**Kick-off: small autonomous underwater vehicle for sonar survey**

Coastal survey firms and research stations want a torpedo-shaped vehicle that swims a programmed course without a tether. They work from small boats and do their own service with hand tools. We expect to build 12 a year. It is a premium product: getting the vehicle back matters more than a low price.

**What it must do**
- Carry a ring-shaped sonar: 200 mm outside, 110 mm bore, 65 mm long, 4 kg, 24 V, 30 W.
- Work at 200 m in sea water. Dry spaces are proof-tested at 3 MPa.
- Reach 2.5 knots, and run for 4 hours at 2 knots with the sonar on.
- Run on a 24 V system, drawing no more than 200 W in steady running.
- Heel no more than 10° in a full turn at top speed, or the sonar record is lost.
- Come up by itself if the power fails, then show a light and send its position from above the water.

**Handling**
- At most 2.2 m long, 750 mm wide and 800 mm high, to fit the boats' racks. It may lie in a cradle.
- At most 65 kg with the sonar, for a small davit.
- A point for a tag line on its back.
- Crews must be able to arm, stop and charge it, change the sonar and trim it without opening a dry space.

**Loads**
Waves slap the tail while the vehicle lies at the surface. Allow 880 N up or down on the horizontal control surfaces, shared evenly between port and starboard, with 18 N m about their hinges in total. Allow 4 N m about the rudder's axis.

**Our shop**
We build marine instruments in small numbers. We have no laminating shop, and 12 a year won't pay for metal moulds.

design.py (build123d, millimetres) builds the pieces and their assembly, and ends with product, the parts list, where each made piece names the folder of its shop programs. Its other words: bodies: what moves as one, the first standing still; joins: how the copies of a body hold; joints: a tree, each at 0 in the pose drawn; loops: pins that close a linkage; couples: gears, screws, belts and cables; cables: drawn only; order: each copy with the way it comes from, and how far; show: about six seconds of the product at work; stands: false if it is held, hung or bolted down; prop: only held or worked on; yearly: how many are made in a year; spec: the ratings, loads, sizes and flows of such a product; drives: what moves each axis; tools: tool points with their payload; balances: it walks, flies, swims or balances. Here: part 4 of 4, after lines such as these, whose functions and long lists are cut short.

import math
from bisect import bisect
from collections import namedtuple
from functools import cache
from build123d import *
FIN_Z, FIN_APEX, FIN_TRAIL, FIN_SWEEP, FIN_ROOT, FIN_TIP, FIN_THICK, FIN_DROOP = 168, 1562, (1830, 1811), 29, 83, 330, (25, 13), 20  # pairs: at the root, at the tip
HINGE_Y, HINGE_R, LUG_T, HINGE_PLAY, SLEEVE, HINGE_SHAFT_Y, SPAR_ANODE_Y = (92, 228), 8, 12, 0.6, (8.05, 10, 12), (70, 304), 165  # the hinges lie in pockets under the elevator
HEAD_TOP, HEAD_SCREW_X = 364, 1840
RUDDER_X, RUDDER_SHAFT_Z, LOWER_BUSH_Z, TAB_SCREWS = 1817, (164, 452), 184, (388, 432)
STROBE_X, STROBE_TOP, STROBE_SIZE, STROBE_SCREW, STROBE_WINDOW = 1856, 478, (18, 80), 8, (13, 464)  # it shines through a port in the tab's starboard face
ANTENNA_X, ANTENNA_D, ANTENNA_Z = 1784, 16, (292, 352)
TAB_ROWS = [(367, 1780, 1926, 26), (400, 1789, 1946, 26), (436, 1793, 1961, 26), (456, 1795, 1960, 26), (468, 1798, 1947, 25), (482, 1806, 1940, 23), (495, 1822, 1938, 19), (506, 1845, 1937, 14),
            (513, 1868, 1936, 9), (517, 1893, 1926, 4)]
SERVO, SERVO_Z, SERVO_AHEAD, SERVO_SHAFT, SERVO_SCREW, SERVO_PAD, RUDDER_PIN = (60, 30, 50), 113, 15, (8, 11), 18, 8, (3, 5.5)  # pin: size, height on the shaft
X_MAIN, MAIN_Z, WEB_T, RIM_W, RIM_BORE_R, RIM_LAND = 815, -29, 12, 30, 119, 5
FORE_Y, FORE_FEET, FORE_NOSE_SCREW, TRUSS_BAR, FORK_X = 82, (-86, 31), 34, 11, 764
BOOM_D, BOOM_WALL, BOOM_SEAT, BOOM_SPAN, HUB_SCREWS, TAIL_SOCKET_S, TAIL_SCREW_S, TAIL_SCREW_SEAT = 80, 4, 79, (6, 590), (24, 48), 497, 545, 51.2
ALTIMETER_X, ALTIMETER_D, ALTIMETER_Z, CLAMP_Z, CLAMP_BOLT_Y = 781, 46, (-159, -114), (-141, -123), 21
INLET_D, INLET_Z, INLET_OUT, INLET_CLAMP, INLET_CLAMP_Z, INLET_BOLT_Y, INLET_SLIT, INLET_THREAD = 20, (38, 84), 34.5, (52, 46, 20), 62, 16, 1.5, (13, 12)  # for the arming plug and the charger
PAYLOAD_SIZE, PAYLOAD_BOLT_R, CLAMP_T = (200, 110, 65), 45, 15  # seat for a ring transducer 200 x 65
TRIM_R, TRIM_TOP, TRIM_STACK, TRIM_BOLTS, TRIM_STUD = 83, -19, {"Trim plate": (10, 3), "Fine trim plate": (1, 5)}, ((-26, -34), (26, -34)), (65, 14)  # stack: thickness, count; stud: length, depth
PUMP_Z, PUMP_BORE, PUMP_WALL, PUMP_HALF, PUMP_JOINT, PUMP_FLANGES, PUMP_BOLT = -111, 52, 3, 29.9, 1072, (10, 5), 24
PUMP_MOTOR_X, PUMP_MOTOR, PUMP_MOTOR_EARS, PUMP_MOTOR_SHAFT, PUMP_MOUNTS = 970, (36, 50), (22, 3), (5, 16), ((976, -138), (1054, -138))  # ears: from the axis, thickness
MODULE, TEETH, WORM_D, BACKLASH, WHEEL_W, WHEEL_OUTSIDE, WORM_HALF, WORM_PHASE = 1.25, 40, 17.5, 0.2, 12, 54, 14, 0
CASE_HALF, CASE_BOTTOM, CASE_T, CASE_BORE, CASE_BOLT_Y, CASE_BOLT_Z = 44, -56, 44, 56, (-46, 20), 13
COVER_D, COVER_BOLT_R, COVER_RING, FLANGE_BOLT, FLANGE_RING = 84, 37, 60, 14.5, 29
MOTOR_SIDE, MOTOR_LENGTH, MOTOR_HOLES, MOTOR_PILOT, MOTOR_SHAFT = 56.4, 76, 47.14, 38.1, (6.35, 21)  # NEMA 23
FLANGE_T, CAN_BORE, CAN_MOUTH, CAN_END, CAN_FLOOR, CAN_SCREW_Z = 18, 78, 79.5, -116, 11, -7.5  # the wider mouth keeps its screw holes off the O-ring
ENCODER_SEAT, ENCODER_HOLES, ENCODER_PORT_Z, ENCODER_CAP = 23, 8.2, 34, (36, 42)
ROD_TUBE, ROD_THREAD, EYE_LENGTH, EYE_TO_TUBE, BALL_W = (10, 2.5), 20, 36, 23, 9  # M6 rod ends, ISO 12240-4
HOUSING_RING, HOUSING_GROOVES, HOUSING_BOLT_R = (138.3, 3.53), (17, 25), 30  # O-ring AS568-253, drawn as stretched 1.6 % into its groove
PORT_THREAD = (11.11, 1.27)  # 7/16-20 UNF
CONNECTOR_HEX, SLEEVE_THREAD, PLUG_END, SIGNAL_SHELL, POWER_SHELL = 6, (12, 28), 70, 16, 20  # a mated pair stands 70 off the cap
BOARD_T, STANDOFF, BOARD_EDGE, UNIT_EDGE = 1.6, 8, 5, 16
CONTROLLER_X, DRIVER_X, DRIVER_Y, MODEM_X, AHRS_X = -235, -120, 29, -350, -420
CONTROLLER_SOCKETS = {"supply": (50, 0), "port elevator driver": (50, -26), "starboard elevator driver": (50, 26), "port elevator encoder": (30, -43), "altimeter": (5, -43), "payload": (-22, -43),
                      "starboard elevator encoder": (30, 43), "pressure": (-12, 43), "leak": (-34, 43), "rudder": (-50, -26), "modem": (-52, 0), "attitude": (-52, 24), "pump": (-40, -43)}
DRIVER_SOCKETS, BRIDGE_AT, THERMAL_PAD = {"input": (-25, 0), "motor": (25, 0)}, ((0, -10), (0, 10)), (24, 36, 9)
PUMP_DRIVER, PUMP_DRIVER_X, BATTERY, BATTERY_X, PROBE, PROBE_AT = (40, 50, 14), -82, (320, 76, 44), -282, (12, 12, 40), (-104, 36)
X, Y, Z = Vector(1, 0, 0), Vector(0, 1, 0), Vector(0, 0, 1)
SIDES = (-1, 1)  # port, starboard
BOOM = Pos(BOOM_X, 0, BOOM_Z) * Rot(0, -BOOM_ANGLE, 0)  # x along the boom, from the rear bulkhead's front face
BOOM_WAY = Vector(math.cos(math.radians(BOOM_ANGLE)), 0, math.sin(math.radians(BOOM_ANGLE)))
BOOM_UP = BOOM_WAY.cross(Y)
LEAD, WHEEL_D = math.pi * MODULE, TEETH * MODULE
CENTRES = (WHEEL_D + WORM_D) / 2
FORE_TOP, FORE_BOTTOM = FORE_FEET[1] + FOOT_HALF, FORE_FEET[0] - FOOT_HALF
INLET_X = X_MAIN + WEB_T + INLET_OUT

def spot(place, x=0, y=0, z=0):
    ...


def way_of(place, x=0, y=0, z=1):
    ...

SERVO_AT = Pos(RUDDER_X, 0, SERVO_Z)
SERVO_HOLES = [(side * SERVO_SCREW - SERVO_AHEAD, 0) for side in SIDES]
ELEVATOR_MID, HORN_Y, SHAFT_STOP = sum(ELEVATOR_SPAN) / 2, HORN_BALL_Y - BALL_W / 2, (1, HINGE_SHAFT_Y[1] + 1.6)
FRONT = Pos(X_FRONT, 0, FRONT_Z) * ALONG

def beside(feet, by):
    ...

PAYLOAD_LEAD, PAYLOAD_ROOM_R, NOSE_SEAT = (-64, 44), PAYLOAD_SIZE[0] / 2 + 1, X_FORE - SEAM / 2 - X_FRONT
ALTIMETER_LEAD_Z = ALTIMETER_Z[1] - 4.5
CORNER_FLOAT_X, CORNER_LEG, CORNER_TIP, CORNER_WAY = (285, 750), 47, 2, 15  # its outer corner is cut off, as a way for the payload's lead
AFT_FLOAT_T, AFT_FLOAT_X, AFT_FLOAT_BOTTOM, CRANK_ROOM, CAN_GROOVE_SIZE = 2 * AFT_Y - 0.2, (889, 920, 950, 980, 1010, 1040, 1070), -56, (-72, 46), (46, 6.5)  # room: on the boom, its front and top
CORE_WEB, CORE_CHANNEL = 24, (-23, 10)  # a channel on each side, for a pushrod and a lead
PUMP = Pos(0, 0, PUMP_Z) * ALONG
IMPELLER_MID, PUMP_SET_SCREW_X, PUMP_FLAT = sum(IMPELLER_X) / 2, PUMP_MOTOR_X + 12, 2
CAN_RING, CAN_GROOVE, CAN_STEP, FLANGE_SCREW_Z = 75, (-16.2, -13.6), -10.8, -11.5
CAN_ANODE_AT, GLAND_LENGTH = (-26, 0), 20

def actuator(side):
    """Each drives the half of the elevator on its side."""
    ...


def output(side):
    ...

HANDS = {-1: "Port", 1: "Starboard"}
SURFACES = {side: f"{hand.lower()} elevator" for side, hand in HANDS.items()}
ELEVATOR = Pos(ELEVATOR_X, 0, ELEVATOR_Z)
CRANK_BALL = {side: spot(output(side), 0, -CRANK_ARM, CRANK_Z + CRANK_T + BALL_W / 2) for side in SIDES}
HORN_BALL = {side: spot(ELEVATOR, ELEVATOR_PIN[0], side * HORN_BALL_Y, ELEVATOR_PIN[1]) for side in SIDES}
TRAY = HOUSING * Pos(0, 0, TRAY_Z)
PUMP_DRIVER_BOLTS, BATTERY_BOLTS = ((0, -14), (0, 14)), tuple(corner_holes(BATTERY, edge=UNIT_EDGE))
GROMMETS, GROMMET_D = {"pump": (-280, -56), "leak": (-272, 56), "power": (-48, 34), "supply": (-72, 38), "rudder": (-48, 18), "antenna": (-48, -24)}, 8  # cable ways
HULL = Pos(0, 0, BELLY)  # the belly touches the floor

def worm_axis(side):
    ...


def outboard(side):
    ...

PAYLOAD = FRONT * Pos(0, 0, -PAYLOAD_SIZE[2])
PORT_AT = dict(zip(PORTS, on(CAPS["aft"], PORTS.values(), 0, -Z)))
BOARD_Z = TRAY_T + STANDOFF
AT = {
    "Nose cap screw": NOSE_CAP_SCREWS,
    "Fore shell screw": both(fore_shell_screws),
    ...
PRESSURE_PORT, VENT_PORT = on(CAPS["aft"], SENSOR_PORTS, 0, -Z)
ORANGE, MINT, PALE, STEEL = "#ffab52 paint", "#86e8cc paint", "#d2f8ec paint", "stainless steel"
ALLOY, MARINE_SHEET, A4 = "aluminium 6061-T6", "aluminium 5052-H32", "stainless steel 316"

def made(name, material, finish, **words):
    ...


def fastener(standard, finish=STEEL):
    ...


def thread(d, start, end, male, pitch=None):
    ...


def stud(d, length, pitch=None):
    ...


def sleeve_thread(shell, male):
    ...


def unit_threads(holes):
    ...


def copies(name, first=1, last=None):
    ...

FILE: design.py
def share(name, side, places=None):
    """The copies of a piece that belong to one side."""
    half = len(AT[places or name]) // 2
    return copies(name, 1, half) if side < 0 else copies(name, half + 1, 2 * half)


def world(point):
    return [round(v, 3) for v in spot(HULL, *Vector(point))]


def toward(way):
    return [round(v, 5) for v in Vector(way).normalized()]


def put(names, way=None, travel=0, **words):
    return {"put": [names] if isinstance(names, str) else names, **({"from": toward(way), "travel": travel} if way is not None else {}), **words}


def drive_in(name, travel, names=None):
    """Steps that put these screws in along their axes, those of one direction together."""
    ways = {}
    for copy in names or copies(name):
        ways.setdefault(tuple(toward(way_of(AT[name][int(copy.rpartition("-")[2]) - 1]))), []).append(copy)
    return [put(some, way, travel) for way, some in ways.items()]


def group(name, *steps):
    return {"group": name, "steps": list(steps)}


def anode_steps(*numbers):
    return [step for name in ("Button anode", "Button anode screw") for step in drive_in(name, 16, [f"{name}-{k}" for k in numbers])]


def plug_step(copy, port, side):
    """The plug comes from the side behind the main bulkhead, and through its window."""
    at = spot(PORT_AT[port])
    return put(copy, path=[[18, 0, 0], [0, round(side * 53 - at.Y, 3), round(MAIN_Z + 20 - at.Z, 3)], [37, 0, 0], [0, side * 20, 0], [20, 0, 0], [0, side * 110, 0]])


def rod_end_steps(k, way):
    return group(f"rod end {k}", put([f"Rod eye-{k}", f"Rod ball-{k}"]), put(f"Rod nut-{k}", -way, 18)), put(f"@rod end {k}", way, 16)


def actuator_steps(side):
    k, name, inboard, ahead = 1 + (side > 0), SURFACES[side], -side * Y, -BOOM_WAY
    a, b = 2 * k - 1, 2 * k
    across, cover_screws = way_of(output(side), 1, 0, 0), share("Cover screw", side)
    rod = (HORN_BALL[side] - CRANK_BALL[side]).normalized()
    return [
        put(f"Gear case-{k}"), put([f"Worm bearing inner-{b}", f"Worm bearing outer-{b}"], ahead, 80),
        group(f"{name} encoder", put(f"Encoder cover-{k}"), put(f"Encoder-{k}", inboard, 20), put(f"Shaft shim-{a}", inboard, 10), *drive_in("Encoder screw", 20, share("Encoder screw", side)), put(f"Penetrator-{k}", ahead, 30)),
        put(f"Cover O-ring-{a}", -inboard, 10), put(f"@{name} encoder", -inboard, 20), *drive_in("Cover screw", 15, cover_screws[:4]),
        group(f"{name} wheel", put(f"Output shaft-{k}"), put(f"Key-{k}", across, 10), put(f"Worm wheel-{k}", inboard, 55), put(f"Magnet-{k}", -inboard, 6),
              put([f"Shaft bearing inner-{a}", f"Shaft bearing outer-{a}"], -inboard, 12), put([f"Shaft bearing inner-{b}", f"Shaft bearing outer-{b}"], inboard, 35)),
        put(f"@{name} wheel", inboard, 50),
        group(f"{name} cover", put(f"Output cover-{k}"), put(f"Shaft shim-{b}", -inboard, 10), put(f"Shaft seal-{k}", inboard, 10), put(share("Stop pin", side), inboard, 10)),
        put(f"Cover O-ring-{b}", inboard, 25), put(f"@{name} cover", inboard, 35), *drive_in("Cover screw", 15, cover_screws[4:]),
        group(f"{name} worm", put(f"Worm-{k}"), put([f"Worm bearing inner-{a}", f"Worm bearing outer-{a}"], ahead, 18)), put(f"@{name} worm", ahead, 75, lead=round(LEAD, 4), at=world(spot(worm_axis(side)))),
        put(f"Worm shim-{k}", ahead, 16), put(f"Flange O-ring-{k}", ahead, 10), put(f"Motor flange-{k}", ahead, 20), *drive_in("Flange screw", 30, share("Flange screw", side)), put(f"Can O-ring-{k}", ahead, 10),
        group(f"{name} motor", put([f"Motor stator-{k}", f"Motor rotor-{k}"]), put(f"Drive dog-{k}", -ahead, 20), *drive_in("Dog screw", 10, [f"Dog screw-{k}"])),
        put(f"@{name} motor", ahead, 35), *drive_in("Motor screw", 85, share("Motor screw", side)),
        group(f"{name} can", put(f"Motor can-{k}"), put(f"Motor penetrator-{k}", ahead, 16), *anode_steps(k + 1)),
        put(f"@{name} can", ahead, 100), *drive_in("Can screw", 10, share("Can screw", side)),
        put(f"Elevator crank-{k}", inboard, 14), put(f"Crank pin-{k}", ahead, 28),
        group(f"{name} rod", put(f"Elevator pushrod-{k}"), *rod_end_steps(a, -rod)),
        put(f"@{name} rod", inboard, 15), *drive_in("Rod end screw", 20, [f"Rod end screw-{a}"])]


HOUSING_STEPS = [
    group("tray", put("Tray-1"), put(copies("Standoff"), -Z, 12), put(copies("Grommet"), Z, 8)),
    group("connector cap", put("Connector cap-1"), put([*copies("Connector"), *copies("Sensor connector"), *[f"{use} connector-1" for use in ("Power", "Pump", "Rudder", "Antenna")], "Pressure sensor-1", "Vent plug-1"], X, 25), *anode_steps(1),
          *drive_in("Earth tag", 25), *drive_in("Earth screw", 30), put("Housing O-ring-3", -X, 22), put("Housing O-ring-4", -X, 14),
          put("@tray", -X, 30), *drive_in("Tray screw", 32, copies("Tray screw", 1, 2)), put("Tray foot-1", -X, 15), *drive_in("Tray screw", 12, copies("Tray screw", 3)),
          put(["Pump driver-1", "Battery-1", "Leak probe-1"], -Z, 30), *drive_in("Unit screw", 10), put(copies("Thermal pad"), Z, 12),
          group("controller", put("Controller board-1"), put("Payload converter-1", Z, 12)), put("@controller", Z, 15),
          put(["Driver board-1", "Driver board-2", "Radio modem-1", "Attitude sensor-1"], Z, 15), *drive_in("Board screw", 10)),
    group("front cap", put("Front end cap-1"), put("Housing O-ring-1", X, 22), put("Housing O-ring-2", X, 14)),
    group("housing", put("Housing tube-1"), put("@front cap", -X, 30), put("@connector cap", X, 470), *drive_in("End cap screw", 20))]
PUMP_STEPS = [
    group("pump motor", put(["Pump motor stator-1", "Pump motor rotor-1"]), put("Pump shaft-1", X, 20), *drive_in("Pump set screw", 10)), group("nozzle", put("Pump nozzle-1"), put("Sleeve bush-5", -X, 45)),
    group("pump", put("Pump housing-1"), put("@pump motor", -X, 145), *drive_in("Pump motor screw", 12), put("Impeller-1", X, 45), *drive_in("Impeller pin", 40), put("@nozzle", X, 45), *drive_in("Nozzle screw", 16))]


def elevator_steps(side):
    k, hand, out = 1 + (side > 0), HANDS[side], side * Y
    return [group(f"fin {k}", put(f"{hand} fin-1"), put(f"Sleeve bush-{2 * k}", out, 15)), put(f"@fin {k}", out, 160), *drive_in("Fin screw", 15, share("Fin screw", side)), *anode_steps(3 + k),
            group(f"hinge arm {k}", put(f"Hinge arm-{k}"), put(f"Sleeve bush-{2 * k - 1}", out, 15)), put(f"@hinge arm {k}", Z, 20), *drive_in("Arm screw", 25, share("Arm screw", side)),
            group(SURFACES[side], put(f"{hand} elevator-1"), put(f"Horn insert-{k}", out, 14), put(f"Trailing strip-{k}", -Z, 10), *drive_in("Strip screw", 12, share("Strip screw", side))),
            put(f"@{SURFACES[side]}", path=[[0, 0, 30], [60, 0, 0]]), put(f"Elevator shaft-{k}", out, 255), *drive_in("Shaft screw", 12, [f"Shaft screw-{k}"]), *drive_in("Rod end screw", 20, [f"Rod end screw-{2 * k}"])]


TAIL_STEPS = [
    *[group(f"{name} actuator", *actuator_steps(side)) for side, name in SURFACES.items()], *PUMP_STEPS,
    group("tail block", put("Tail block-1"), *drive_in("Insert", 10, copies("Insert", 1, 4)), put("Bush-1", path=[[0, 0, -13], [70, 0, 0]]), put("Tail spar-1", Y, 330), put("Antenna-1", Z, 40),
          group("rudder head", put("Rudder head-1"), put("Bush-2", Z, 15)), put("@rudder head", Z, 30), *drive_in("Head screw", 45),
          put(["Rudder servo case-1", "Rudder servo output-1"], X, 80), *drive_in("Servo screw", 35), put("Rudder shaft-1", Z, 210), *drive_in("Rudder pin", 45)),
    group("rudder tab", put("Rudder tab-1"), put("Strobe-1", -Z, 115), *drive_in("Strobe screw", 20)),
    group("tail unit", put("Rear bulkhead-1"), *drive_in("Rear dowel", 12), put("Boom tube-1", BOOM_WAY, 60), *drive_in("Hub screw", 12),
          *[put(f"@{name} actuator", -BOOM_WAY, 800) for name in SURFACES.values()], *drive_in("Case screw", 25),
          put(["Aft plate-1", "Aft plate-2"], -BOOM_WAY, 260), *drive_in("Aft plate screw", 28, copies("Aft plate screw", 1, 8)), put("Aft float-1", BOOM_UP - BOOM_WAY / 20, 150),
          put("@pump", path=[[-25, 0, 0], [0, 0, -90]]), *drive_in("Pump screw", 25),
          put("Core float-1", BOOM_WAY, 790), put("Cone float-1", BOOM_WAY, 760), put("Boom float-1", BOOM_WAY, 530),
          *[step for side, k in zip(SIDES, (2, 4)) for step in rod_end_steps(k, HORN_BALL[side] - CRANK_BALL[side])],
          put("@tail block", BOOM_WAY, 430), *drive_in("Tail washer", 25), *drive_in("Tail screw", 35), put("@rudder tab", Z, 100), *drive_in("Tab screw", 20),
          *elevator_steps(-1), *elevator_steps(1), put("Tail cap-1", X, 45), *drive_in("Tail cap screw", 70))]
ORDER = [
    put("Main bulkhead-1"), *drive_in("Main dowel", 12), put("Lifting eye-1", -X, 20), *drive_in("Lifting screw", 25),
    group("altimeter", put("Altimeter clamp-1"), put("Altimeter-1", -Z, 30), *drive_in("Altimeter set screw", 16)), put("@altimeter", -X, 20), *drive_in("Altimeter screw", 28),
    *[step for k in (1, 2) for step in (group(f"fore plate {k}", put(f"Fore plate-{k}"), *drive_in("Anode", 15, [f"Anode-{k}"]), *drive_in("Anode screw", 28, [f"Anode screw-{k}"])), put(f"@fore plate {k}", -X, 60))],
    *drive_in("Fore plate screw", 28),
    group("inlet", put("Inlet clamp-1"), put("Charging socket-1", Z, 45)), put("@inlet", X, 25), *drive_in("Inlet washer", 5), *drive_in("Inlet screw", 70),
    *TAIL_STEPS, put("@tail unit", X, 40), *drive_in("Aft plate screw", 28, copies("Aft plate screw", 9)),
    put(copies("Saddle"), -Z, 80), *drive_in("Saddle screw", 28), put("Keel-1", -Z, 15), *drive_in("Keel bolt", 60),
    *HOUSING_STEPS, put("@housing", -X, 550), group("front bulkhead", put("Front bulkhead-1"), *drive_in("Front dowel", 12)), put("@front bulkhead", -X, 20),
    *drive_in("Front bulkhead screw", 40), *drive_in("Housing screw", 70),
    plug_step("Pump plug-1", "pump", 1), plug_step("Antenna plug-1", "antenna", -1), plug_step("Rudder plug-1", "rudder", 1), plug_step("Sensor plug-1", "payload", -1), plug_step("Sensor plug-2", "altimeter", 1),
    plug_step("Power plug-1", "power", 1), *[plug_step(f"Plug-{k}", SURFACES[side], side) for k, side in enumerate(SIDES, 1)],
    *[put(f"{hand} {name} float-1", side * Y, 40) for side, hand in HANDS.items() for name in ("side", "flank")], put("Collar float-1", -Y, 60), put("Collar float-2", Y, 60),
    put(copies("Corner float"), Z, 55), put("Top float-1", Z, 110), group("seam block", put("Seam block-1"), *drive_in("Insert", 10, copies("Insert", 5))), put("@seam block", Z, 25),
    put("Port aft shell-1", -Y, 170), put("Starboard aft shell-1", Y, 170), *drive_in("Aft shell screw", 12), put("Eye ring-1", BOOM_UP, 45), put("Eye washer-1", BOOM_UP, 55),
    group("tag eye", put("Eye bolt-1"), put("Eye nut-1", -BOOM_UP, 25)), put("@tag eye", BOOM_UP, 55),
    put("Port fore shell-1", -Y, 170), put("Starboard fore shell-1", Y, 170), *drive_in("Fore shell screw", 12), *drive_in("Keel screw", 18),
    put("Payload-1", -X, 55), group("clamp", put("Payload clamp-1"), put("Payload pad-1", X, 22), *drive_in("Trim stud", 18)), put("@clamp", -X, 25), *drive_in("Payload screw", 50),
    *[put(plate, -X, 75) for plate in copies("Trim plate") + copies("Fine trim plate")], *drive_in("Trim washer", 40), *drive_in("Trim nut", 40),
    group("nose floats", put("Nose float-1"), put("Deck float-1", -X, 10)),
    group("nose", put("Nose cone-1"), put("Nose cap-1", -X, 12), *drive_in("Nose cap screw", 22), put("@nose floats", X, 220)), put("@nose", -X, 170), *drive_in("Nose screw", 18), put("Arming plug-1", Z, 35)]


def lead(d, *points, finish="black rubber"):
    """A cable through (point, direction) pairs; none crosses a joint."""
    return {"d": d, "finish": finish, "through": [["hull", world(at), toward(way)] for at, way in points]}


def plug_end(port):
    return spot(PORT_AT[port], z=PLUG_END), X


def actuator_leads(side):
    k, can = int(side > 0), worm_axis(side)
    gland, start = AT["Penetrator"][k], plug_end(SURFACES[side])
    return [lead(7, start, (spot(can, z=CAN_END - GLAND_LENGTH), BOOM_WAY), (spot(can, z=CAN_END + CAN_FLOOR + 1), BOOM_WAY)),
            lead(4.5, start, ((880, side * 78, -42), (1, 0.7 * side, -0.5)), (spot(BOOM, -165, side * 110, 12), BOOM_WAY), (spot(gland, z=16), BOOM_WAY)),
            *[lead(2.5, (spot(can, 1.5 * phase, 0, CAN_END + CAN_FLOOR + 1), BOOM_WAY), (spot(can, 4 * phase, 0, -FLANGE_T - MOTOR_LENGTH), BOOM_WAY), finish=f"{colour} plastic")
              for phase, colour in zip(SIDES, ("red", "blue"))],  # a pair of cores for each phase
            lead(1.2, (spot(gland, z=-8), BOOM_WAY), (spot(outboard(side), 0, 0, 29), -side * Y), (spot(outboard(side), z=ENCODER_SEAT), -side * Y), finish="grey plastic")]


def on_tray(x, y, z):
    return spot(TRAY, x, y, z)


def stem(port):
    return spot(PORT_AT[port], z=-12.7), -X


def socket(name, aside=0):
    x, y = CONTROLLER_SOCKETS[name]
    return on_tray(CONTROLLER_X + x, y + aside, BOARD_Z + BOARD_T), -Z


def driver_socket(side, name, way):
    x, y = DRIVER_SOCKETS[name]
    return on_tray(DRIVER_X + x, side * DRIVER_Y + y, BOARD_Z + BOARD_T), way


def inner_lead(d, start, name, high, finish="grey plastic"):
    """From the cap, over the drivers, down into a socket of the controller."""
    x, y = CONTROLLER_SOCKETS[name]
    return lead(d, start, (on_tray(-110, y * 0.8, high), -X), (on_tray(CONTROLLER_X + x + 22, y * 0.9, high), -X), socket(name), finish=finish)


def tail_lead(d, port, side, *end):
    """From the cap, under the aft float, between the cranks and through the boom over a pushrod."""
    boom = [(spot(BOOM, s, side * y, h), BOOM_WAY) for s, y, h in ((-CASE_HALF, 12, 2), *[(s, CORE_WEB / 2 + 4, CORE_CHANNEL[1] - 3.5) for s in BOOM_SPAN])]
    return lead(d, plug_end(port), *[((x, side * 12, AFT_FLOAT_BOTTOM - 6), X) for x in (AFT_FLOAT_X[1], AFT_FLOAT_X[3])], *boom, *end)


def through_tray(name, way):
    """Into a grommet and out of it."""
    return [(on_tray(*GROMMETS[name], z), way) for z in (-5, 8)[::int(way.Z)]]


def beside_battery(name):
    """Under the tray's edge, along the battery, up through a grommet and down into a socket of the controller."""
    x, y = GROMMETS[name]
    return [(on_tray(BATTERY_FACE - 10, 0.85 * y, -16), -X), (on_tray(x + 16, y, -16), -X), *through_tray(name, Z), (on_tray((x + CONTROLLER_X + CONTROLLER_SOCKETS[name][0]) / 2, 0.89 * y, 28), (0.3, -y / abs(y), 0)), socket(name)]


# Rails
# - Battery, 21.6 V, 21 Ah, 450 Wh: 4.2 hours at 2 knots with the payload on. Its two outlets are fused in the pack, at 8 A for the controller and 15 A for the pump driver.
# - Stop: the arming plug in the back closes the pack's enable loop, through the charging socket and the power port. Pulling it cuts both outlets, and with them all drives. The charger takes its place on deck.
# - Pump rail, 5.3 A and 12 A at the peak: battery -> pump driver -> three-contact port -> pump motor. The controller sets its speed by pulses, and reads it back.
# - Controller's rail, 6.5 A (8 A fuse, current shunt). Behind it each outlet has its own fuse: payload 3 A ahead of its 24 V converter, each driver board 2.5 A behind the relay, rudder servo 1.5 A, standby rail 1 A.
# - Standby rail, 0.5 A: -> 5 V regulator, and through a 0.25 A fuse -> altimeter.
# - 5 V, 0.5 A: controller's regulator -> processor, encoders, pressure and attitude sensors, leak probe, radio modem.
# Loads
# - The elevator's two steppers, 2.8 A a phase: a driver board each -> its eight-contact port -> motor lead. No brakes: the worms lock.
#   A board has two 6 A bridges, which lose 2.2 W each when hot, through its planes and a pad into the tray and the cap; the controller lets them sleep between moves.
# - Encoders (SSI, four cores): a branch of each motor lead -> controller. Altimeter and payload: the four-contact ports, which are wired alike.
# - Rudder servo, 1.2 A at stall: controller -> six-contact port -> through the boom. Antenna: radio modem -> coaxial port -> through the boom and the pedestal. The strobe has its own cells.
# Each lead is moulded onto one plug, and its other end is part of its unit or goes through a gland. Leads are tied to the frame plates; ties and the splices in the tail block aren't drawn
BATTERY_FACE, DRIVER_ENDS = BATTERY_X + BATTERY[0] / 2, beside([PUMP_DRIVER_X], PUMP_DRIVER[0] / 2)
CABLES = [
    lead(7, plug_end("power"), ((INLET_X, 0, INLET_Z[0]), Z)),
    *actuator_leads(-1), *actuator_leads(1),
    lead(7, plug_end("pump"), ((PUMP_MOTOR_X - PUMP_MOTOR[1], 0, PUMP_Z + 8), X)),
    tail_lead(5, "rudder", 1, ((1725, 8, 131), (1, -0.2, 0)), (spot(SERVO_AT, -SERVO_AHEAD - SERVO[0] / 2, 0, 16), X)),
    tail_lead(3, "antenna", -1, ((1699, -9, 146), Z), ((1699, -3, 174), (0.2, 0, 1)), ((1752, 0, 232), (1, 0, 1)), ((ANTENNA_X, 0, ANTENNA_Z[0] - 14), Z), ((ANTENNA_X, 0, ANTENNA_Z[0]), Z)),
    lead(6, plug_end("payload"), ((854, -19, -4), Z), ((832, -24, 18), -X), ((805, -28, 20), (-1, -0.2, 0.1)), ((775, -64, 38), (-1, -1, 0.4)), *[((x, 5 - FORE_Y, FORE_TOP - 5), -X) for x in CORNER_FLOAT_X[::-1]],
         (spot(FRONT, *PAYLOAD_LEAD), -X)),
    lead(5, plug_end("altimeter"), ((862, 12, -56), -Z), ((862, 10, -92), -Z), ((X_MAIN + WEB_T + 5, 0, ALTIMETER_LEAD_Z), -X), ((ALTIMETER_X + ALTIMETER_D / 2, 0, ALTIMETER_LEAD_Z), -X)),
    lead(3, stem("power"), *through_tray("power", -Z), (on_tray(-70, 24, -26), -X), (on_tray(BATTERY_FACE, 14, -30), -X), finish="red plastic"),
    lead(2.5, stem("power"), (spot(AT["Earth tag"][0], -16, 10, 14), -X), (spot(AT["Earth tag"][0], -14, 0, 22), -Z), (spot(AT["Earth tag"][0], -8, -6, 12), X), (spot(AT["Earth tag"][0], -3.5, -3.5, 0.8), X),
         finish="green plastic"),
    lead(3, (on_tray(BATTERY_FACE, 22, -20), X), (on_tray(-92, 25, -20), X), *through_tray("supply", Z), (on_tray(-100, 14, 40), -X), (on_tray(CONTROLLER_X + 68, 0, 40), -X), socket("supply"), finish="red plastic"),
    *[lead(3, (on_tray(BATTERY_FACE, 5 * pole, -8), X), (on_tray(DRIVER_ENDS[0], 5 * pole, -8), X), finish=f"{colour} plastic") for pole, colour in zip(SIDES, ("black", "red"))],
    lead(3.5, stem("pump"), (on_tray(-42, 0, -22), (-1, 0, 1)), (on_tray(DRIVER_ENDS[1], 0, -8), -X), finish="blue plastic"),
    lead(2, (on_tray(DRIVER_ENDS[0] + 10, -PUMP_DRIVER[1] / 2, -8), -Y), *beside_battery("pump"), finish="grey plastic"),
    lead(2, (on_tray(PROBE_AT[0], PROBE_AT[1] + PROBE[1] / 2, -12), (-1, 1, 0)), *beside_battery("leak"), finish="grey plastic"),
    lead(2.5, stem("rudder"), *through_tray("rudder", Z), (on_tray(-110, 4, 58), -X), (on_tray(CONTROLLER_X - 28, -22, 58), -X), socket("rudder"), finish="grey plastic"),
    lead(2.5, stem("antenna"), *through_tray("antenna", Z), (on_tray(-110, -8, 64), -X), (on_tray(MODEM_X + 25, 4, 50), -X), (on_tray(MODEM_X, 0, BOARD_Z + BOARD_T + 12), -Z)),
    *[lead(4, driver_socket(side, "input", Z), (on_tray(DRIVER_X - 45, side * 28, 34), -X), socket(f"{name} driver"), finish="red plastic") for side, name in SURFACES.items()],
    *[lead(4, stem(name), (on_tray(-72, side * 34, 32), -X), driver_socket(side, "motor", -Z), finish="red plastic") for side, name in SURFACES.items()],
    *[inner_lead(2.5, stem(name), f"{name} encoder", 42) for name in SURFACES.values()], inner_lead(2.5, stem("altimeter"), "altimeter", 47),
    inner_lead(3, stem("payload"), "payload", 53), inner_lead(2, (spot(PRESSURE_PORT, z=-20), -X), "pressure", 53),
    lead(2.5, (on_tray(MODEM_X + 20, -10, BOARD_Z + BOARD_T + 12), Z), (on_tray(-308, -4, 38), X), socket("modem"), finish="grey plastic"),
    lead(2, (on_tray(AHRS_X, 0, BOARD_Z + BOARD_T + 4), Z), (on_tray(MODEM_X - 30, 20, 36), X), (on_tray(-305, 24, 36), X), socket("attitude"), finish="grey plastic")]

BODIES = {"hull": ["Main bulkhead-1"], "rudder": ["Rudder shaft-1", "Rudder servo output-1", "Rudder pin-1", "Rudder tab-1", "Strobe-1", "Strobe screw-1", *copies("Tab screw")],
          "impeller": ["Pump shaft-1", "Pump motor rotor-1", "Pump set screw-1", "Impeller-1", "Impeller pin-1"]}
JOINS = [["Bush-1", "Tail block-1", "snap"], ["Bush-2", "Rudder head-1", "snap"], *[[post, "Tray-1", "press"] for post in copies("Standoff")],
         *[[bush, seat, "press"] for bush, seat in zip(copies("Sleeve bush"), ("Hinge arm-1", "Port fin-1", "Hinge arm-2", "Starboard fin-1", "Pump nozzle-1"))],
         *[[insert, "Tail block-1", "press"] for insert in copies("Insert", 1, 4)], *[[insert, "Seam block-1", "press"] for insert in copies("Insert", 5)],
         *[[dowel, f"{name} bulkhead-1", "press"] for name in ("Main", "Front", "Rear") for dowel in copies(f"{name} dowel")], *[[pad, "Tray-1", "glue"] for pad in copies("Thermal pad")],
         *[[post, "Payload clamp-1", "glue"] for post in copies("Trim stud")], ["Eye bolt-1", "Boom tube-1", "glue"], ["Antenna-1", "Tail block-1", "glue"], ["Charging socket-1", "Inlet clamp-1", "clamp"],
         ["Rudder pin-1", "Rudder shaft-1", "press"], ["Impeller pin-1", "Pump shaft-1", "press"], ["Pump set screw-1", "Pump shaft-1", "glue"], ["Payload converter-1", "Controller board-1", "glue"],
         *[[block, f"Fore plate-{k}", "glue"] for k, hand in enumerate(HANDS.values(), 1) for block in (f"{hand} side float-1", f"Corner float-{k}", "Top float-1")],  # floats: polyurethane adhesive
         *[[block, f"Aft plate-{k}", "glue"] for k, hand in enumerate(HANDS.values(), 1) for block in (f"{hand} flank float-1", "Aft float-1")], ["Seam block-1", "Top float-1", "glue"],
         *[[f"{name} float-1", "Boom tube-1", "glue"] for name in ("Cone", "Boom", "Core")], ["Nose float-1", "Nose cone-1", "glue"], ["Deck float-1", "Nose float-1", "glue"]]
for k, (side, name) in enumerate(SURFACES.items(), 1):
    pair = (2 * k - 1, 2 * k)
    BODIES[name] = [f"{name.capitalize()}-1", *[f"{piece}-{k}" for piece in ("Trailing strip", "Elevator shaft", "Shaft screw", "Horn insert")], *share("Strip screw", side), f"Rod ball-{pair[1]}", f"Rod end screw-{pair[1]}"]
    BODIES[f"{name} rod"] = [f"Elevator pushrod-{k}", *share("Rod eye", side), *share("Rod nut", side)]
    BODIES[f"{name} crank"] = [*[f"{piece}-{k}" for piece in ("Output shaft", "Key", "Worm wheel", "Magnet", "Crank pin")], f"Elevator crank-{k}", *[f"Shaft bearing inner-{n}" for n in pair],
                               f"Rod ball-{pair[0]}", f"Rod end screw-{pair[0]}"]
    BODIES[f"{name} worm"] = [*[f"{piece}-{k}" for piece in ("Worm", "Drive dog", "Dog screw", "Motor rotor")], *[f"Worm bearing inner-{n}" for n in pair]]
    JOINS += [[f"Worm wheel-{k}", f"Output shaft-{k}", "press"], [f"Magnet-{k}", f"Output shaft-{k}", "glue"], [f"Shaft seal-{k}", f"Output cover-{k}", "press"],
              [f"Crank pin-{k}", f"Output shaft-{k}", "press"], [f"Crank pin-{k}", f"Elevator crank-{k}", "press"],
              [f"Rod end screw-{pair[0]}", f"Elevator crank-{k}", "glue"], [f"Rod end screw-{pair[1]}", f"Horn insert-{k}", "glue"], [f"Horn insert-{k}", f"{name.capitalize()}-1", "press"], [f"Dog screw-{k}", f"Drive dog-{k}", "glue"]]
    JOINS += [[f"Worm bearing inner-{pair[0]}", f"Worm-{k}", "press"], *[[f"{piece}-{n}", f"{seat}-{k}", "press"] for n in pair for piece, seat in (("Shaft bearing inner", "Output shaft"), ("Stop pin", "Output cover"))]]

MOTOR = "NEMA 23 stepper motor 57 x 76, 1.9 N m holding, 1 N m at 200 rpm, 24 V, 2.8 A"
ROD_END = "stainless rod end M6 male, ISO 12240-4, PTFE lined"
THRUST_BEARING = "angular-contact ball bearing 7901, 12 x 24 x 6, 25 deg"
PUMP_DRIVE = "flooded brushless thruster motor 36 x 50, 24 V, 0.25 N m at 4200 rpm, 150 W, 300 m"
RUDDER_DRIVE = "oil-filled subsea servo 60 x 30 x 50 with absolute encoder, 24 V, 1.2 A, 4 N m rated, 8 N m stall, 300 m"
WET_MATES = {"": ("8 contacts, 5 A", SIGNAL_SHELL), "Sensor ": ("4 contacts, 10 A", SIGNAL_SHELL), "Power ": ("5 contacts in a larger shell, 10 A", POWER_SHELL),
             "Pump ": ("3 contacts, 15 A", SIGNAL_SHELL), "Rudder ": ("6 contacts, 5 A", SIGNAL_SHELL), "Antenna ": ("coaxial, 50 ohm", SIGNAL_SHELL)}
product = {
    "name": "Autonomous underwater vehicle",
    "yearly": 12,
    "pieces": {
        **made("Nose cap", "PA12", ORANGE), **made("Nose cone", "PA12", MINT), **made("Tail block", "PA12", MINT), **made("Tail cap", "PA12", MINT), **made("Eye ring", "PA12", PALE),
        **made("Port fore shell", "ASA", ORANGE), **made("Starboard fore shell", "ASA", ORANGE), **made("Port aft shell", "ASA", MINT), **made("Starboard aft shell", "ASA", MINT),
        **made("Port fin", "PA12", MINT), **made("Starboard fin", "PA12", MINT), **made("Rudder head", "PA12", ORANGE), **made("Rudder tab", "PA12", ORANGE),
        **made("Port elevator", "PA12", MINT), **made("Starboard elevator", "PA12", MINT), **made("Trailing strip", "ASA", ORANGE), **made("Hinge arm", ALLOY, "#1c3238 anodised aluminium"),
        **{name: spec for piece in ("Pump housing", "Pump nozzle", "Impeller") for name, spec in made(piece, "PA12", "dark grey plastic").items()},
        **{name: spec for piece in ("Main bulkhead", "Front bulkhead", "Rear bulkhead", "Boom tube", "Tail spar", "Fore plate", "Aft plate", "Payload clamp", "Lifting eye")
           for name, spec in made(piece, ALLOY, "anodised aluminium").items()},
        **{name: spec for piece in ("Housing tube", "Front end cap", "Connector cap", "Gear case", "Output cover", "Encoder cover", "Motor flange", "Motor can")
           for name, spec in made(piece, ALLOY, "#3b4048 anodised aluminium").items()},
        **made("Tray", MARINE_SHEET, "anodised aluminium"), **made("Seam block", "PA12", "white plastic"), **made("Rudder shaft", "titanium grade 2", "titanium"),
        **{name: spec for piece in ("Keel", "Trim plate", "Fine trim plate", "Output shaft", "Drive dog", "Elevator crank", "Elevator pushrod", "Elevator shaft", "Pump shaft")
           for name, spec in made(piece, A4, STEEL).items()},
        **{name: spec for piece in ("Saddle", "Altimeter clamp", "Inlet clamp", "Bush", "Tray foot") for name, spec in made(piece, "acetal (POM)", "white plastic").items()},
        **{name: spec for piece in ("Top float", "Port side float", "Starboard side float", "Corner float", "Aft float", "Port flank float", "Starboard flank float", "Nose float", "Collar float", "Cone float", "Boom float",
                                    "Core float", "Deck float")
           for name, spec in made(piece, "foam", "#e8d77a foam").items()},
        **made("Worm", "case-hardening steel 16MnCr5", "blackened steel"), **made("Controller board", "FR4", "green"), **made("Driver board", "FR4", "green"),
        **{name: fastener(f"ISO4762 {size}") for name, size in {
            "Fore plate screw": "M6x25", "Front bulkhead screw": "M6x20", "Aft plate screw": "M6x25", "Hub screw": "M4x12", "Anode screw": "M6x22", "Payload screw": "M6x45",
            "Keel bolt": "M6x16", "Inlet screw": "M6x65", "Altimeter screw": "M6x25", "Tail screw": "M4x16", "Servo screw": "M4x14", "Case screw": "M6x22", "Cover screw": "M4x12", "Encoder screw": "M2x6", "Motor screw": "M4x12",
            "Can screw": "M4x8", "Earth screw": "M4x8", "Rod end screw": "M6x18", "End cap screw": "M4x14", "Housing screw": "M6x20", "Tray screw": "M4x10", "Board screw": "M3x6", "Unit screw": "M3x6"}.items()},
        "Flange screw": {**fastener("self-sealing socket screw M4 x 20 with an O-ring under its head"), "threads": [stud(4, 20)]},
        "Saddle screw": fastener("ISO7380 M6x25"), "Arm screw": fastener("ISO7380 M5x20"),
        "Button anode screw": fastener("ISO7380 M4x14"), "Trim stud": fastener(f"ROD M8x{TRIM_STUD[0]}"), "Trim washer": fastener("ISO7089 M8"), "Trim nut": fastener("ISO7040 M8"),
        "Eye bolt": {**fastener("eye bolt DIN 444 B M10 x 50"), "threads": [thread(10, (0, 0, 11), (0, 0, -15), True)]}, "Eye washer": fastener("ISO7089 M10"), "Eye nut": fastener("ISO4035 M10"), **{f"{name} dowel": fastener("ISO2338 6x16") for name in ("Main", "Front", "Rear")},
        "Nose screw": fastener("ISO10642 M5x14", MINT), "Keel screw": fastener("ISO10642 M5x10", ORANGE), "Fore shell screw": fastener("ISO10642 M5x10", ORANGE), "Aft shell screw": fastener("ISO10642 M5x10", MINT),
        "Fin screw": fastener("ISO10642 M6x14"), "Lifting screw": fastener("ISO10642 M6x16"), "Tab screw": fastener("ISO10642 M5x16", ORANGE), "Strobe screw": fastener("ISO10642 M5x10", ORANGE),
        **{name: fastener(f"TAPPING {size}") for name, size in {"Nose cap screw": "4.2x19", "Head screw": "4.2x19", "Tail cap screw": "4.2x16", "Pump screw": "4.2x22", "Nozzle screw": "2.9x13",
                                                                "Pump motor screw": "2.9x9.5", "Strip screw": "2.9x9.5", "Shaft screw": "2.9x9.5"}.items()},
        "Altimeter set screw": fastener("ISO4026 M6x12"), "Dog screw": fastener("ISO4026 M4x5"), "Pump set screw": fastener("ISO4026 M4x5"), "Rod nut": fastener("ISO4035 M6"),
        "Tail washer": fastener("ISO7089 M4"), "Inlet washer": fastener("ISO7089 M6"),
        "Crank pin": fastener("ISO2338 5x24"), "Stop pin": fastener("ISO2338 8x14"), "Rudder pin": fastener("ISO2338 3x16"), "Impeller pin": fastener("ISO2338 3x20"),
        "Insert": fastener("INSERT M5x6"), "Horn insert": fastener("INSERT M6x10"), "Standoff": fastener("STANDOFF M3x10"), "Magnet": {"bought": "MAGNET 6x3"},
        "Key": fastener("stainless parallel key DIN 6885 A 5 x 5 x 12"),
        "Sleeve bush": {"bought": "polymer sleeve bush 8 x 10 x 12, ISO 3547, for use under water", "material": "acetal (POM)", "finish": "black plastic"},
        **{name: {"bought": f"shim DIN 988 {size} x 0.2", "material": "steel", "finish": "steel"} for name, size in (("Shaft shim", "20 x 28"), ("Worm shim", "17 x 24"))},
        "Shaft bearing inner": {"bought": "BEARING 6902"}, "Shaft bearing outer": {"bought": "BEARING 6902"},
        **{f"Worm bearing {ring}": {"bought": THRUST_BEARING, "material": "bearing steel 100Cr6", "finish": "steel"} for ring in ("inner", "outer")},
        "Worm wheel": {"bought": "throated worm wheel CuSn12, module 1.25, 40 teeth, for a one-start right-hand worm of 17.5, bore 17 with keyway", "material": "phosphor bronze", "finish": "bronze"},
        **{name: {"bought": f"ORING {bore}x{cord}", "material": "rubber NBR"} for name, (bore, cord) in
           {"Cover O-ring": (COVER_RING, 2), "Flange O-ring": (FLANGE_RING, 2), "Can O-ring": (CAN_RING, 2), "Housing O-ring": (136.12, HOUSING_RING[1])}.items()},
        "Shaft seal": {"bought": "high-pressure rotary shaft seal 15 x 24 x 5, 30 bar", "material": "rubber FKM", "finish": "black rubber", "grams": 3},
        "Motor stator": {"bought": MOTOR, "material": "steel", "finish": "black steel", "grams": 780}, "Motor rotor": {"bought": MOTOR, "material": "steel", "finish": "steel", "grams": 270},
        "Encoder": {"bought": "12-bit absolute magnetic encoder module, 22 mm, SSI, 5 V", "finish": "green plastic", "grams": 3},
        "Rod eye": {"bought": ROD_END, "material": A4, "finish": STEEL, "grams": 20, "threads": [thread(6, (EYE_LENGTH - 22, 0, 0), (EYE_LENGTH, 0, 0), True)]},
        "Rod ball": {"bought": ROD_END, "material": A4, "finish": STEEL, "grams": 5},
        **{f"{use}connector".capitalize(): {"bought": f"wet-mate bulkhead connector, 7/16-20 UNF with face O-ring, {rating}", "material": A4, "finish": STEEL, "grams": 3 * shell,
                                            "threads": [stud(PORT_THREAD[0], 12.7), sleeve_thread(shell, True)]} for use, (rating, shell) in WET_MATES.items()},
        **{f"{use}plug".capitalize(): {"bought": f"keyed wet-mate cable plug with locking sleeve, {rating}", "finish": "red plastic", "grams": 1.5 * shell, "threads": [sleeve_thread(shell, False)]}
           for use, (rating, shell) in WET_MATES.items()},
        "Pump motor stator": {"bought": PUMP_DRIVE, "finish": "black plastic", "grams": 150}, "Pump motor rotor": {"bought": PUMP_DRIVE, "material": A4, "finish": STEEL, "grams": 60},
        "Rudder servo case": {"bought": RUDDER_DRIVE, "finish": "black plastic", "grams": 210, "threads": [thread(4, (*at, 0), (*at, 9), False) for at in SERVO_HOLES]},
        "Rudder servo output": {"bought": RUDDER_DRIVE, "material": A4, "finish": STEEL, "grams": 30},
        "Charging socket": {"bought": "in-line wet-mate socket, 5 contacts, 10 A, moulded onto its lead", "finish": "black plastic", "grams": 25,
                            "threads": [thread(INLET_THREAD[0], (0, 0, INLET_Z[1]), (0, 0, INLET_Z[1] - INLET_THREAD[1] - 2), False, 1)]},
        "Arming plug": {"bought": "wet-mate shorting plug, 5 contacts, with locking thread", "finish": "#86e8cc plastic", "grams": 8, "threads": [stud(*INLET_THREAD, 1)]},
        "Antenna": {"bought": "potted GNSS and 868 MHz antenna 16 x 60, 300 m", "finish": "black plastic", "grams": 18},
        "Motor penetrator": {"bought": "cable penetrator M10 for 7 mm cable, with face O-ring", "material": ALLOY, "finish": "red anodised aluminium", "grams": 11, "threads": [stud(10, CAN_FLOOR + 1)]},
        "Penetrator": {"bought": "cable penetrator M8 for 4.5 mm cable, with face O-ring", "material": ALLOY, "finish": "red anodised aluminium", "grams": 5, "threads": [stud(8, 8)]},
        "Pressure sensor": {"bought": "pressure sensor 30 bar, M10 with face O-ring, I2C, 5 V", "material": A4, "finish": STEEL, "grams": 20, "threads": [stud(10, 20)]},
        "Vent plug": {"bought": "pressure relief valve with vacuum port, M10 with O-rings", "material": A4, "finish": STEEL, "grams": 22, "threads": [stud(10, 14)]},
        "Strobe": {"bought": "self-contained recovery flasher 18 x 80, 300 m, with its own cells and pressure switch", "finish": "clear", "grams": 35,
                   "threads": [thread(5, (0, STROBE_SIZE[0] / 2, STROBE_SCREW), (0, 0, STROBE_SCREW), False)]},
        "Altimeter": {"bought": "sonar altimeter 200 kHz, 300 m, RS-485, 24 V 2 W", "finish": "black plastic", "grams": 135},
        "Payload": {"bought": "ring transducer 200 x 65 with its driver, 24 V 30 W", "finish": "black plastic", "grams": 4000, "prop": True},
        "Thermal pad": {"bought": "soft thermal gap pad 24 x 36 x 9, 6 W/mK, adhesive on one side", "material": "silicone", "finish": "grey rubber"},
        "Payload pad": {"bought": "flat gasket 110 x 138 x 3", "material": "rubber EPDM", "finish": "black rubber"},

        "Earth tag": {"bought": "serrated earth ring terminal M4", "material": "brass C260", "finish": "tin"},
        "Grommet": {"bought": "grommet 5 x 8 for 2 mm sheet", "material": "rubber EPDM", "finish": "black rubber"},
        "Anode": {"bought": "zinc disc anode 45 x 12", "material": "zinc", "finish": "zinc"}, "Button anode": {"bought": "zinc button anode 20 x 8", "material": "zinc", "finish": "zinc"},
        "Pump driver": {"bought": "sensorless brushless speed controller 24 V 20 A, potted", "finish": "aluminium", "grams": 50, "threads": unit_threads(PUMP_DRIVER_BOLTS)},
        "Battery": {"bought": "hard-cased lithium-ion pack 21.6 V 21 Ah with protection, thermistor, enable loop and two fused outlets", "finish": "blue plastic", "grams": 2000, "threads": unit_threads(BATTERY_BOLTS)},
        "Payload converter": {"bought": "potted converter 51 x 26 x 11 for circuit boards, 9 to 36 V in, 24 V 40 W out", "finish": "black plastic", "grams": 30},
        "Leak probe": {"bought": "leak probe 5 V", "finish": "white plastic", "grams": 8, "threads": unit_threads([(0, 0)])},
        "Radio modem": {"bought": "radio modem module with GNSS receiver, for an outside antenna, 5 V 1 W", "finish": "green plastic", "grams": 45},
        "Attitude sensor": {"bought": "attitude and heading sensor module, I2C, 5 V", "finish": "green plastic", "grams": 6},
    },
    "bodies": BODIES,
    "joins": JOINS,
    "joints": [
        {"name": "pump", "type": "hinge", "on": "hull", "moves": "impeller", "at": world(spot(PUMP, z=IMPELLER_MID)), "axis": [1, 0, 0]},
        {"name": "rudder", "type": "hinge", "on": "hull", "moves": "rudder", "at": world((RUDDER_X, 0, HEAD_TOP)), "axis": [0, 0, 1], "range": [-25, 25]},
        *[joint for side, name in SURFACES.items() for joint in (
            {"name": name, "type": "hinge", "on": "hull", "moves": name, "at": world(spot(ELEVATOR, y=side * HINGE_Y[0])), "axis": [0, 1, 0], "range": [-20, 20]},
            {"name": f"{name} crank", "type": "hinge", "on": "hull", "moves": f"{name} crank", "at": world(spot(output(side))), "axis": [0, 1, 0]},
            {"name": f"{name} rod", "type": "ball", "on": name, "moves": f"{name} rod", "at": world(HORN_BALL[side]), "axis": toward(HORN_BALL[side] - CRANK_BALL[side])},
            {"name": f"{name} worm", "type": "hinge", "on": "hull", "moves": f"{name} worm", "at": world(spot(actuator(side), 0, -CENTRES, 0)), "axis": toward(BOOM_WAY)})]],
    "loops": [{"between": [f"{name} rod", f"{name} crank"], "type": "ball", "at": world(CRANK_BALL[side]), "axis": [0, 1, 0]} for side, name in SURFACES.items()],
    "couples": [{"follows": f"{name} worm", "drive": f"{name} crank", "ratio": TEETH, "between": [f"Worm-{k}", f"Worm wheel-{k}"]} for k, name in enumerate(SURFACES.values(), 1)],
    # At 2.5 knots full rudder gives 15 N and heels the vehicle with 6.7 N m. The elevator's halves, set against each other, answer with 5.3 N m, and the low weight holds the rest at 7 deg.
    "drives": [{"joint": "pump", "by": ["Pump motor stator-1", "Pump motor rotor-1"], "rated": 0.25, "peak": 0.5, "speed": 25200},
               {"joint": "rudder", "by": ["Rudder servo case-1", "Rudder servo output-1"], "rated": 4, "peak": 8, "speed": 60},
               *[{"joint": name, "by": [f"Motor stator-{k}", f"Motor rotor-{k}"], "rated": 16, "peak": 24, "speed": 30} for k, name in enumerate(SURFACES.values(), 1)]],
    "tools": [{"on": "Payload clamp-1", "at": world(spot(PAYLOAD, z=PAYLOAD_SIZE[2] / 2)), "payload_kg": 4}],
    "balances": True,  # it swims: the pump drives it, and rudder and elevator halves hold heading, pitch and roll; on deck it lies in a cradle
    "stands": False,
    "cables": CABLES,
    "order": ORDER,
    "show": [{"move": {"pump": 720 * k, "rudder": rudder, **dict(zip(SURFACES.values(), halves))}, "seconds": 1}
             for k, (rudder, *halves) in enumerate([(0, 20, 20), (0, -20, -20), (25, 15, -15), (0, 0, 0), (-25, -15, 15), (0, 0, 0)], 1)],
    "spec": {"size": [max(row[2] for row in TAB_ROWS), 2 * FIN_TIP, None], "grams": 55000,
             "volts": 24, "watts": 200, "depth_m": 200, "ip": 68,  # the housing and the actuators are sealed; the hull round them floods
             "loads": [{"joint": "rudder", "newton_metres": 4}, *[{"joint": name, "newton_metres": 9} for name in SURFACES.values()],
                       *[{"on": f"{name.capitalize()}-1", "newtons": 440, "way": [0, 0, 1], "at": world(spot(ELEVATOR, y=side * ELEVATOR_MID))} for side, name in SURFACES.items()]]},
}
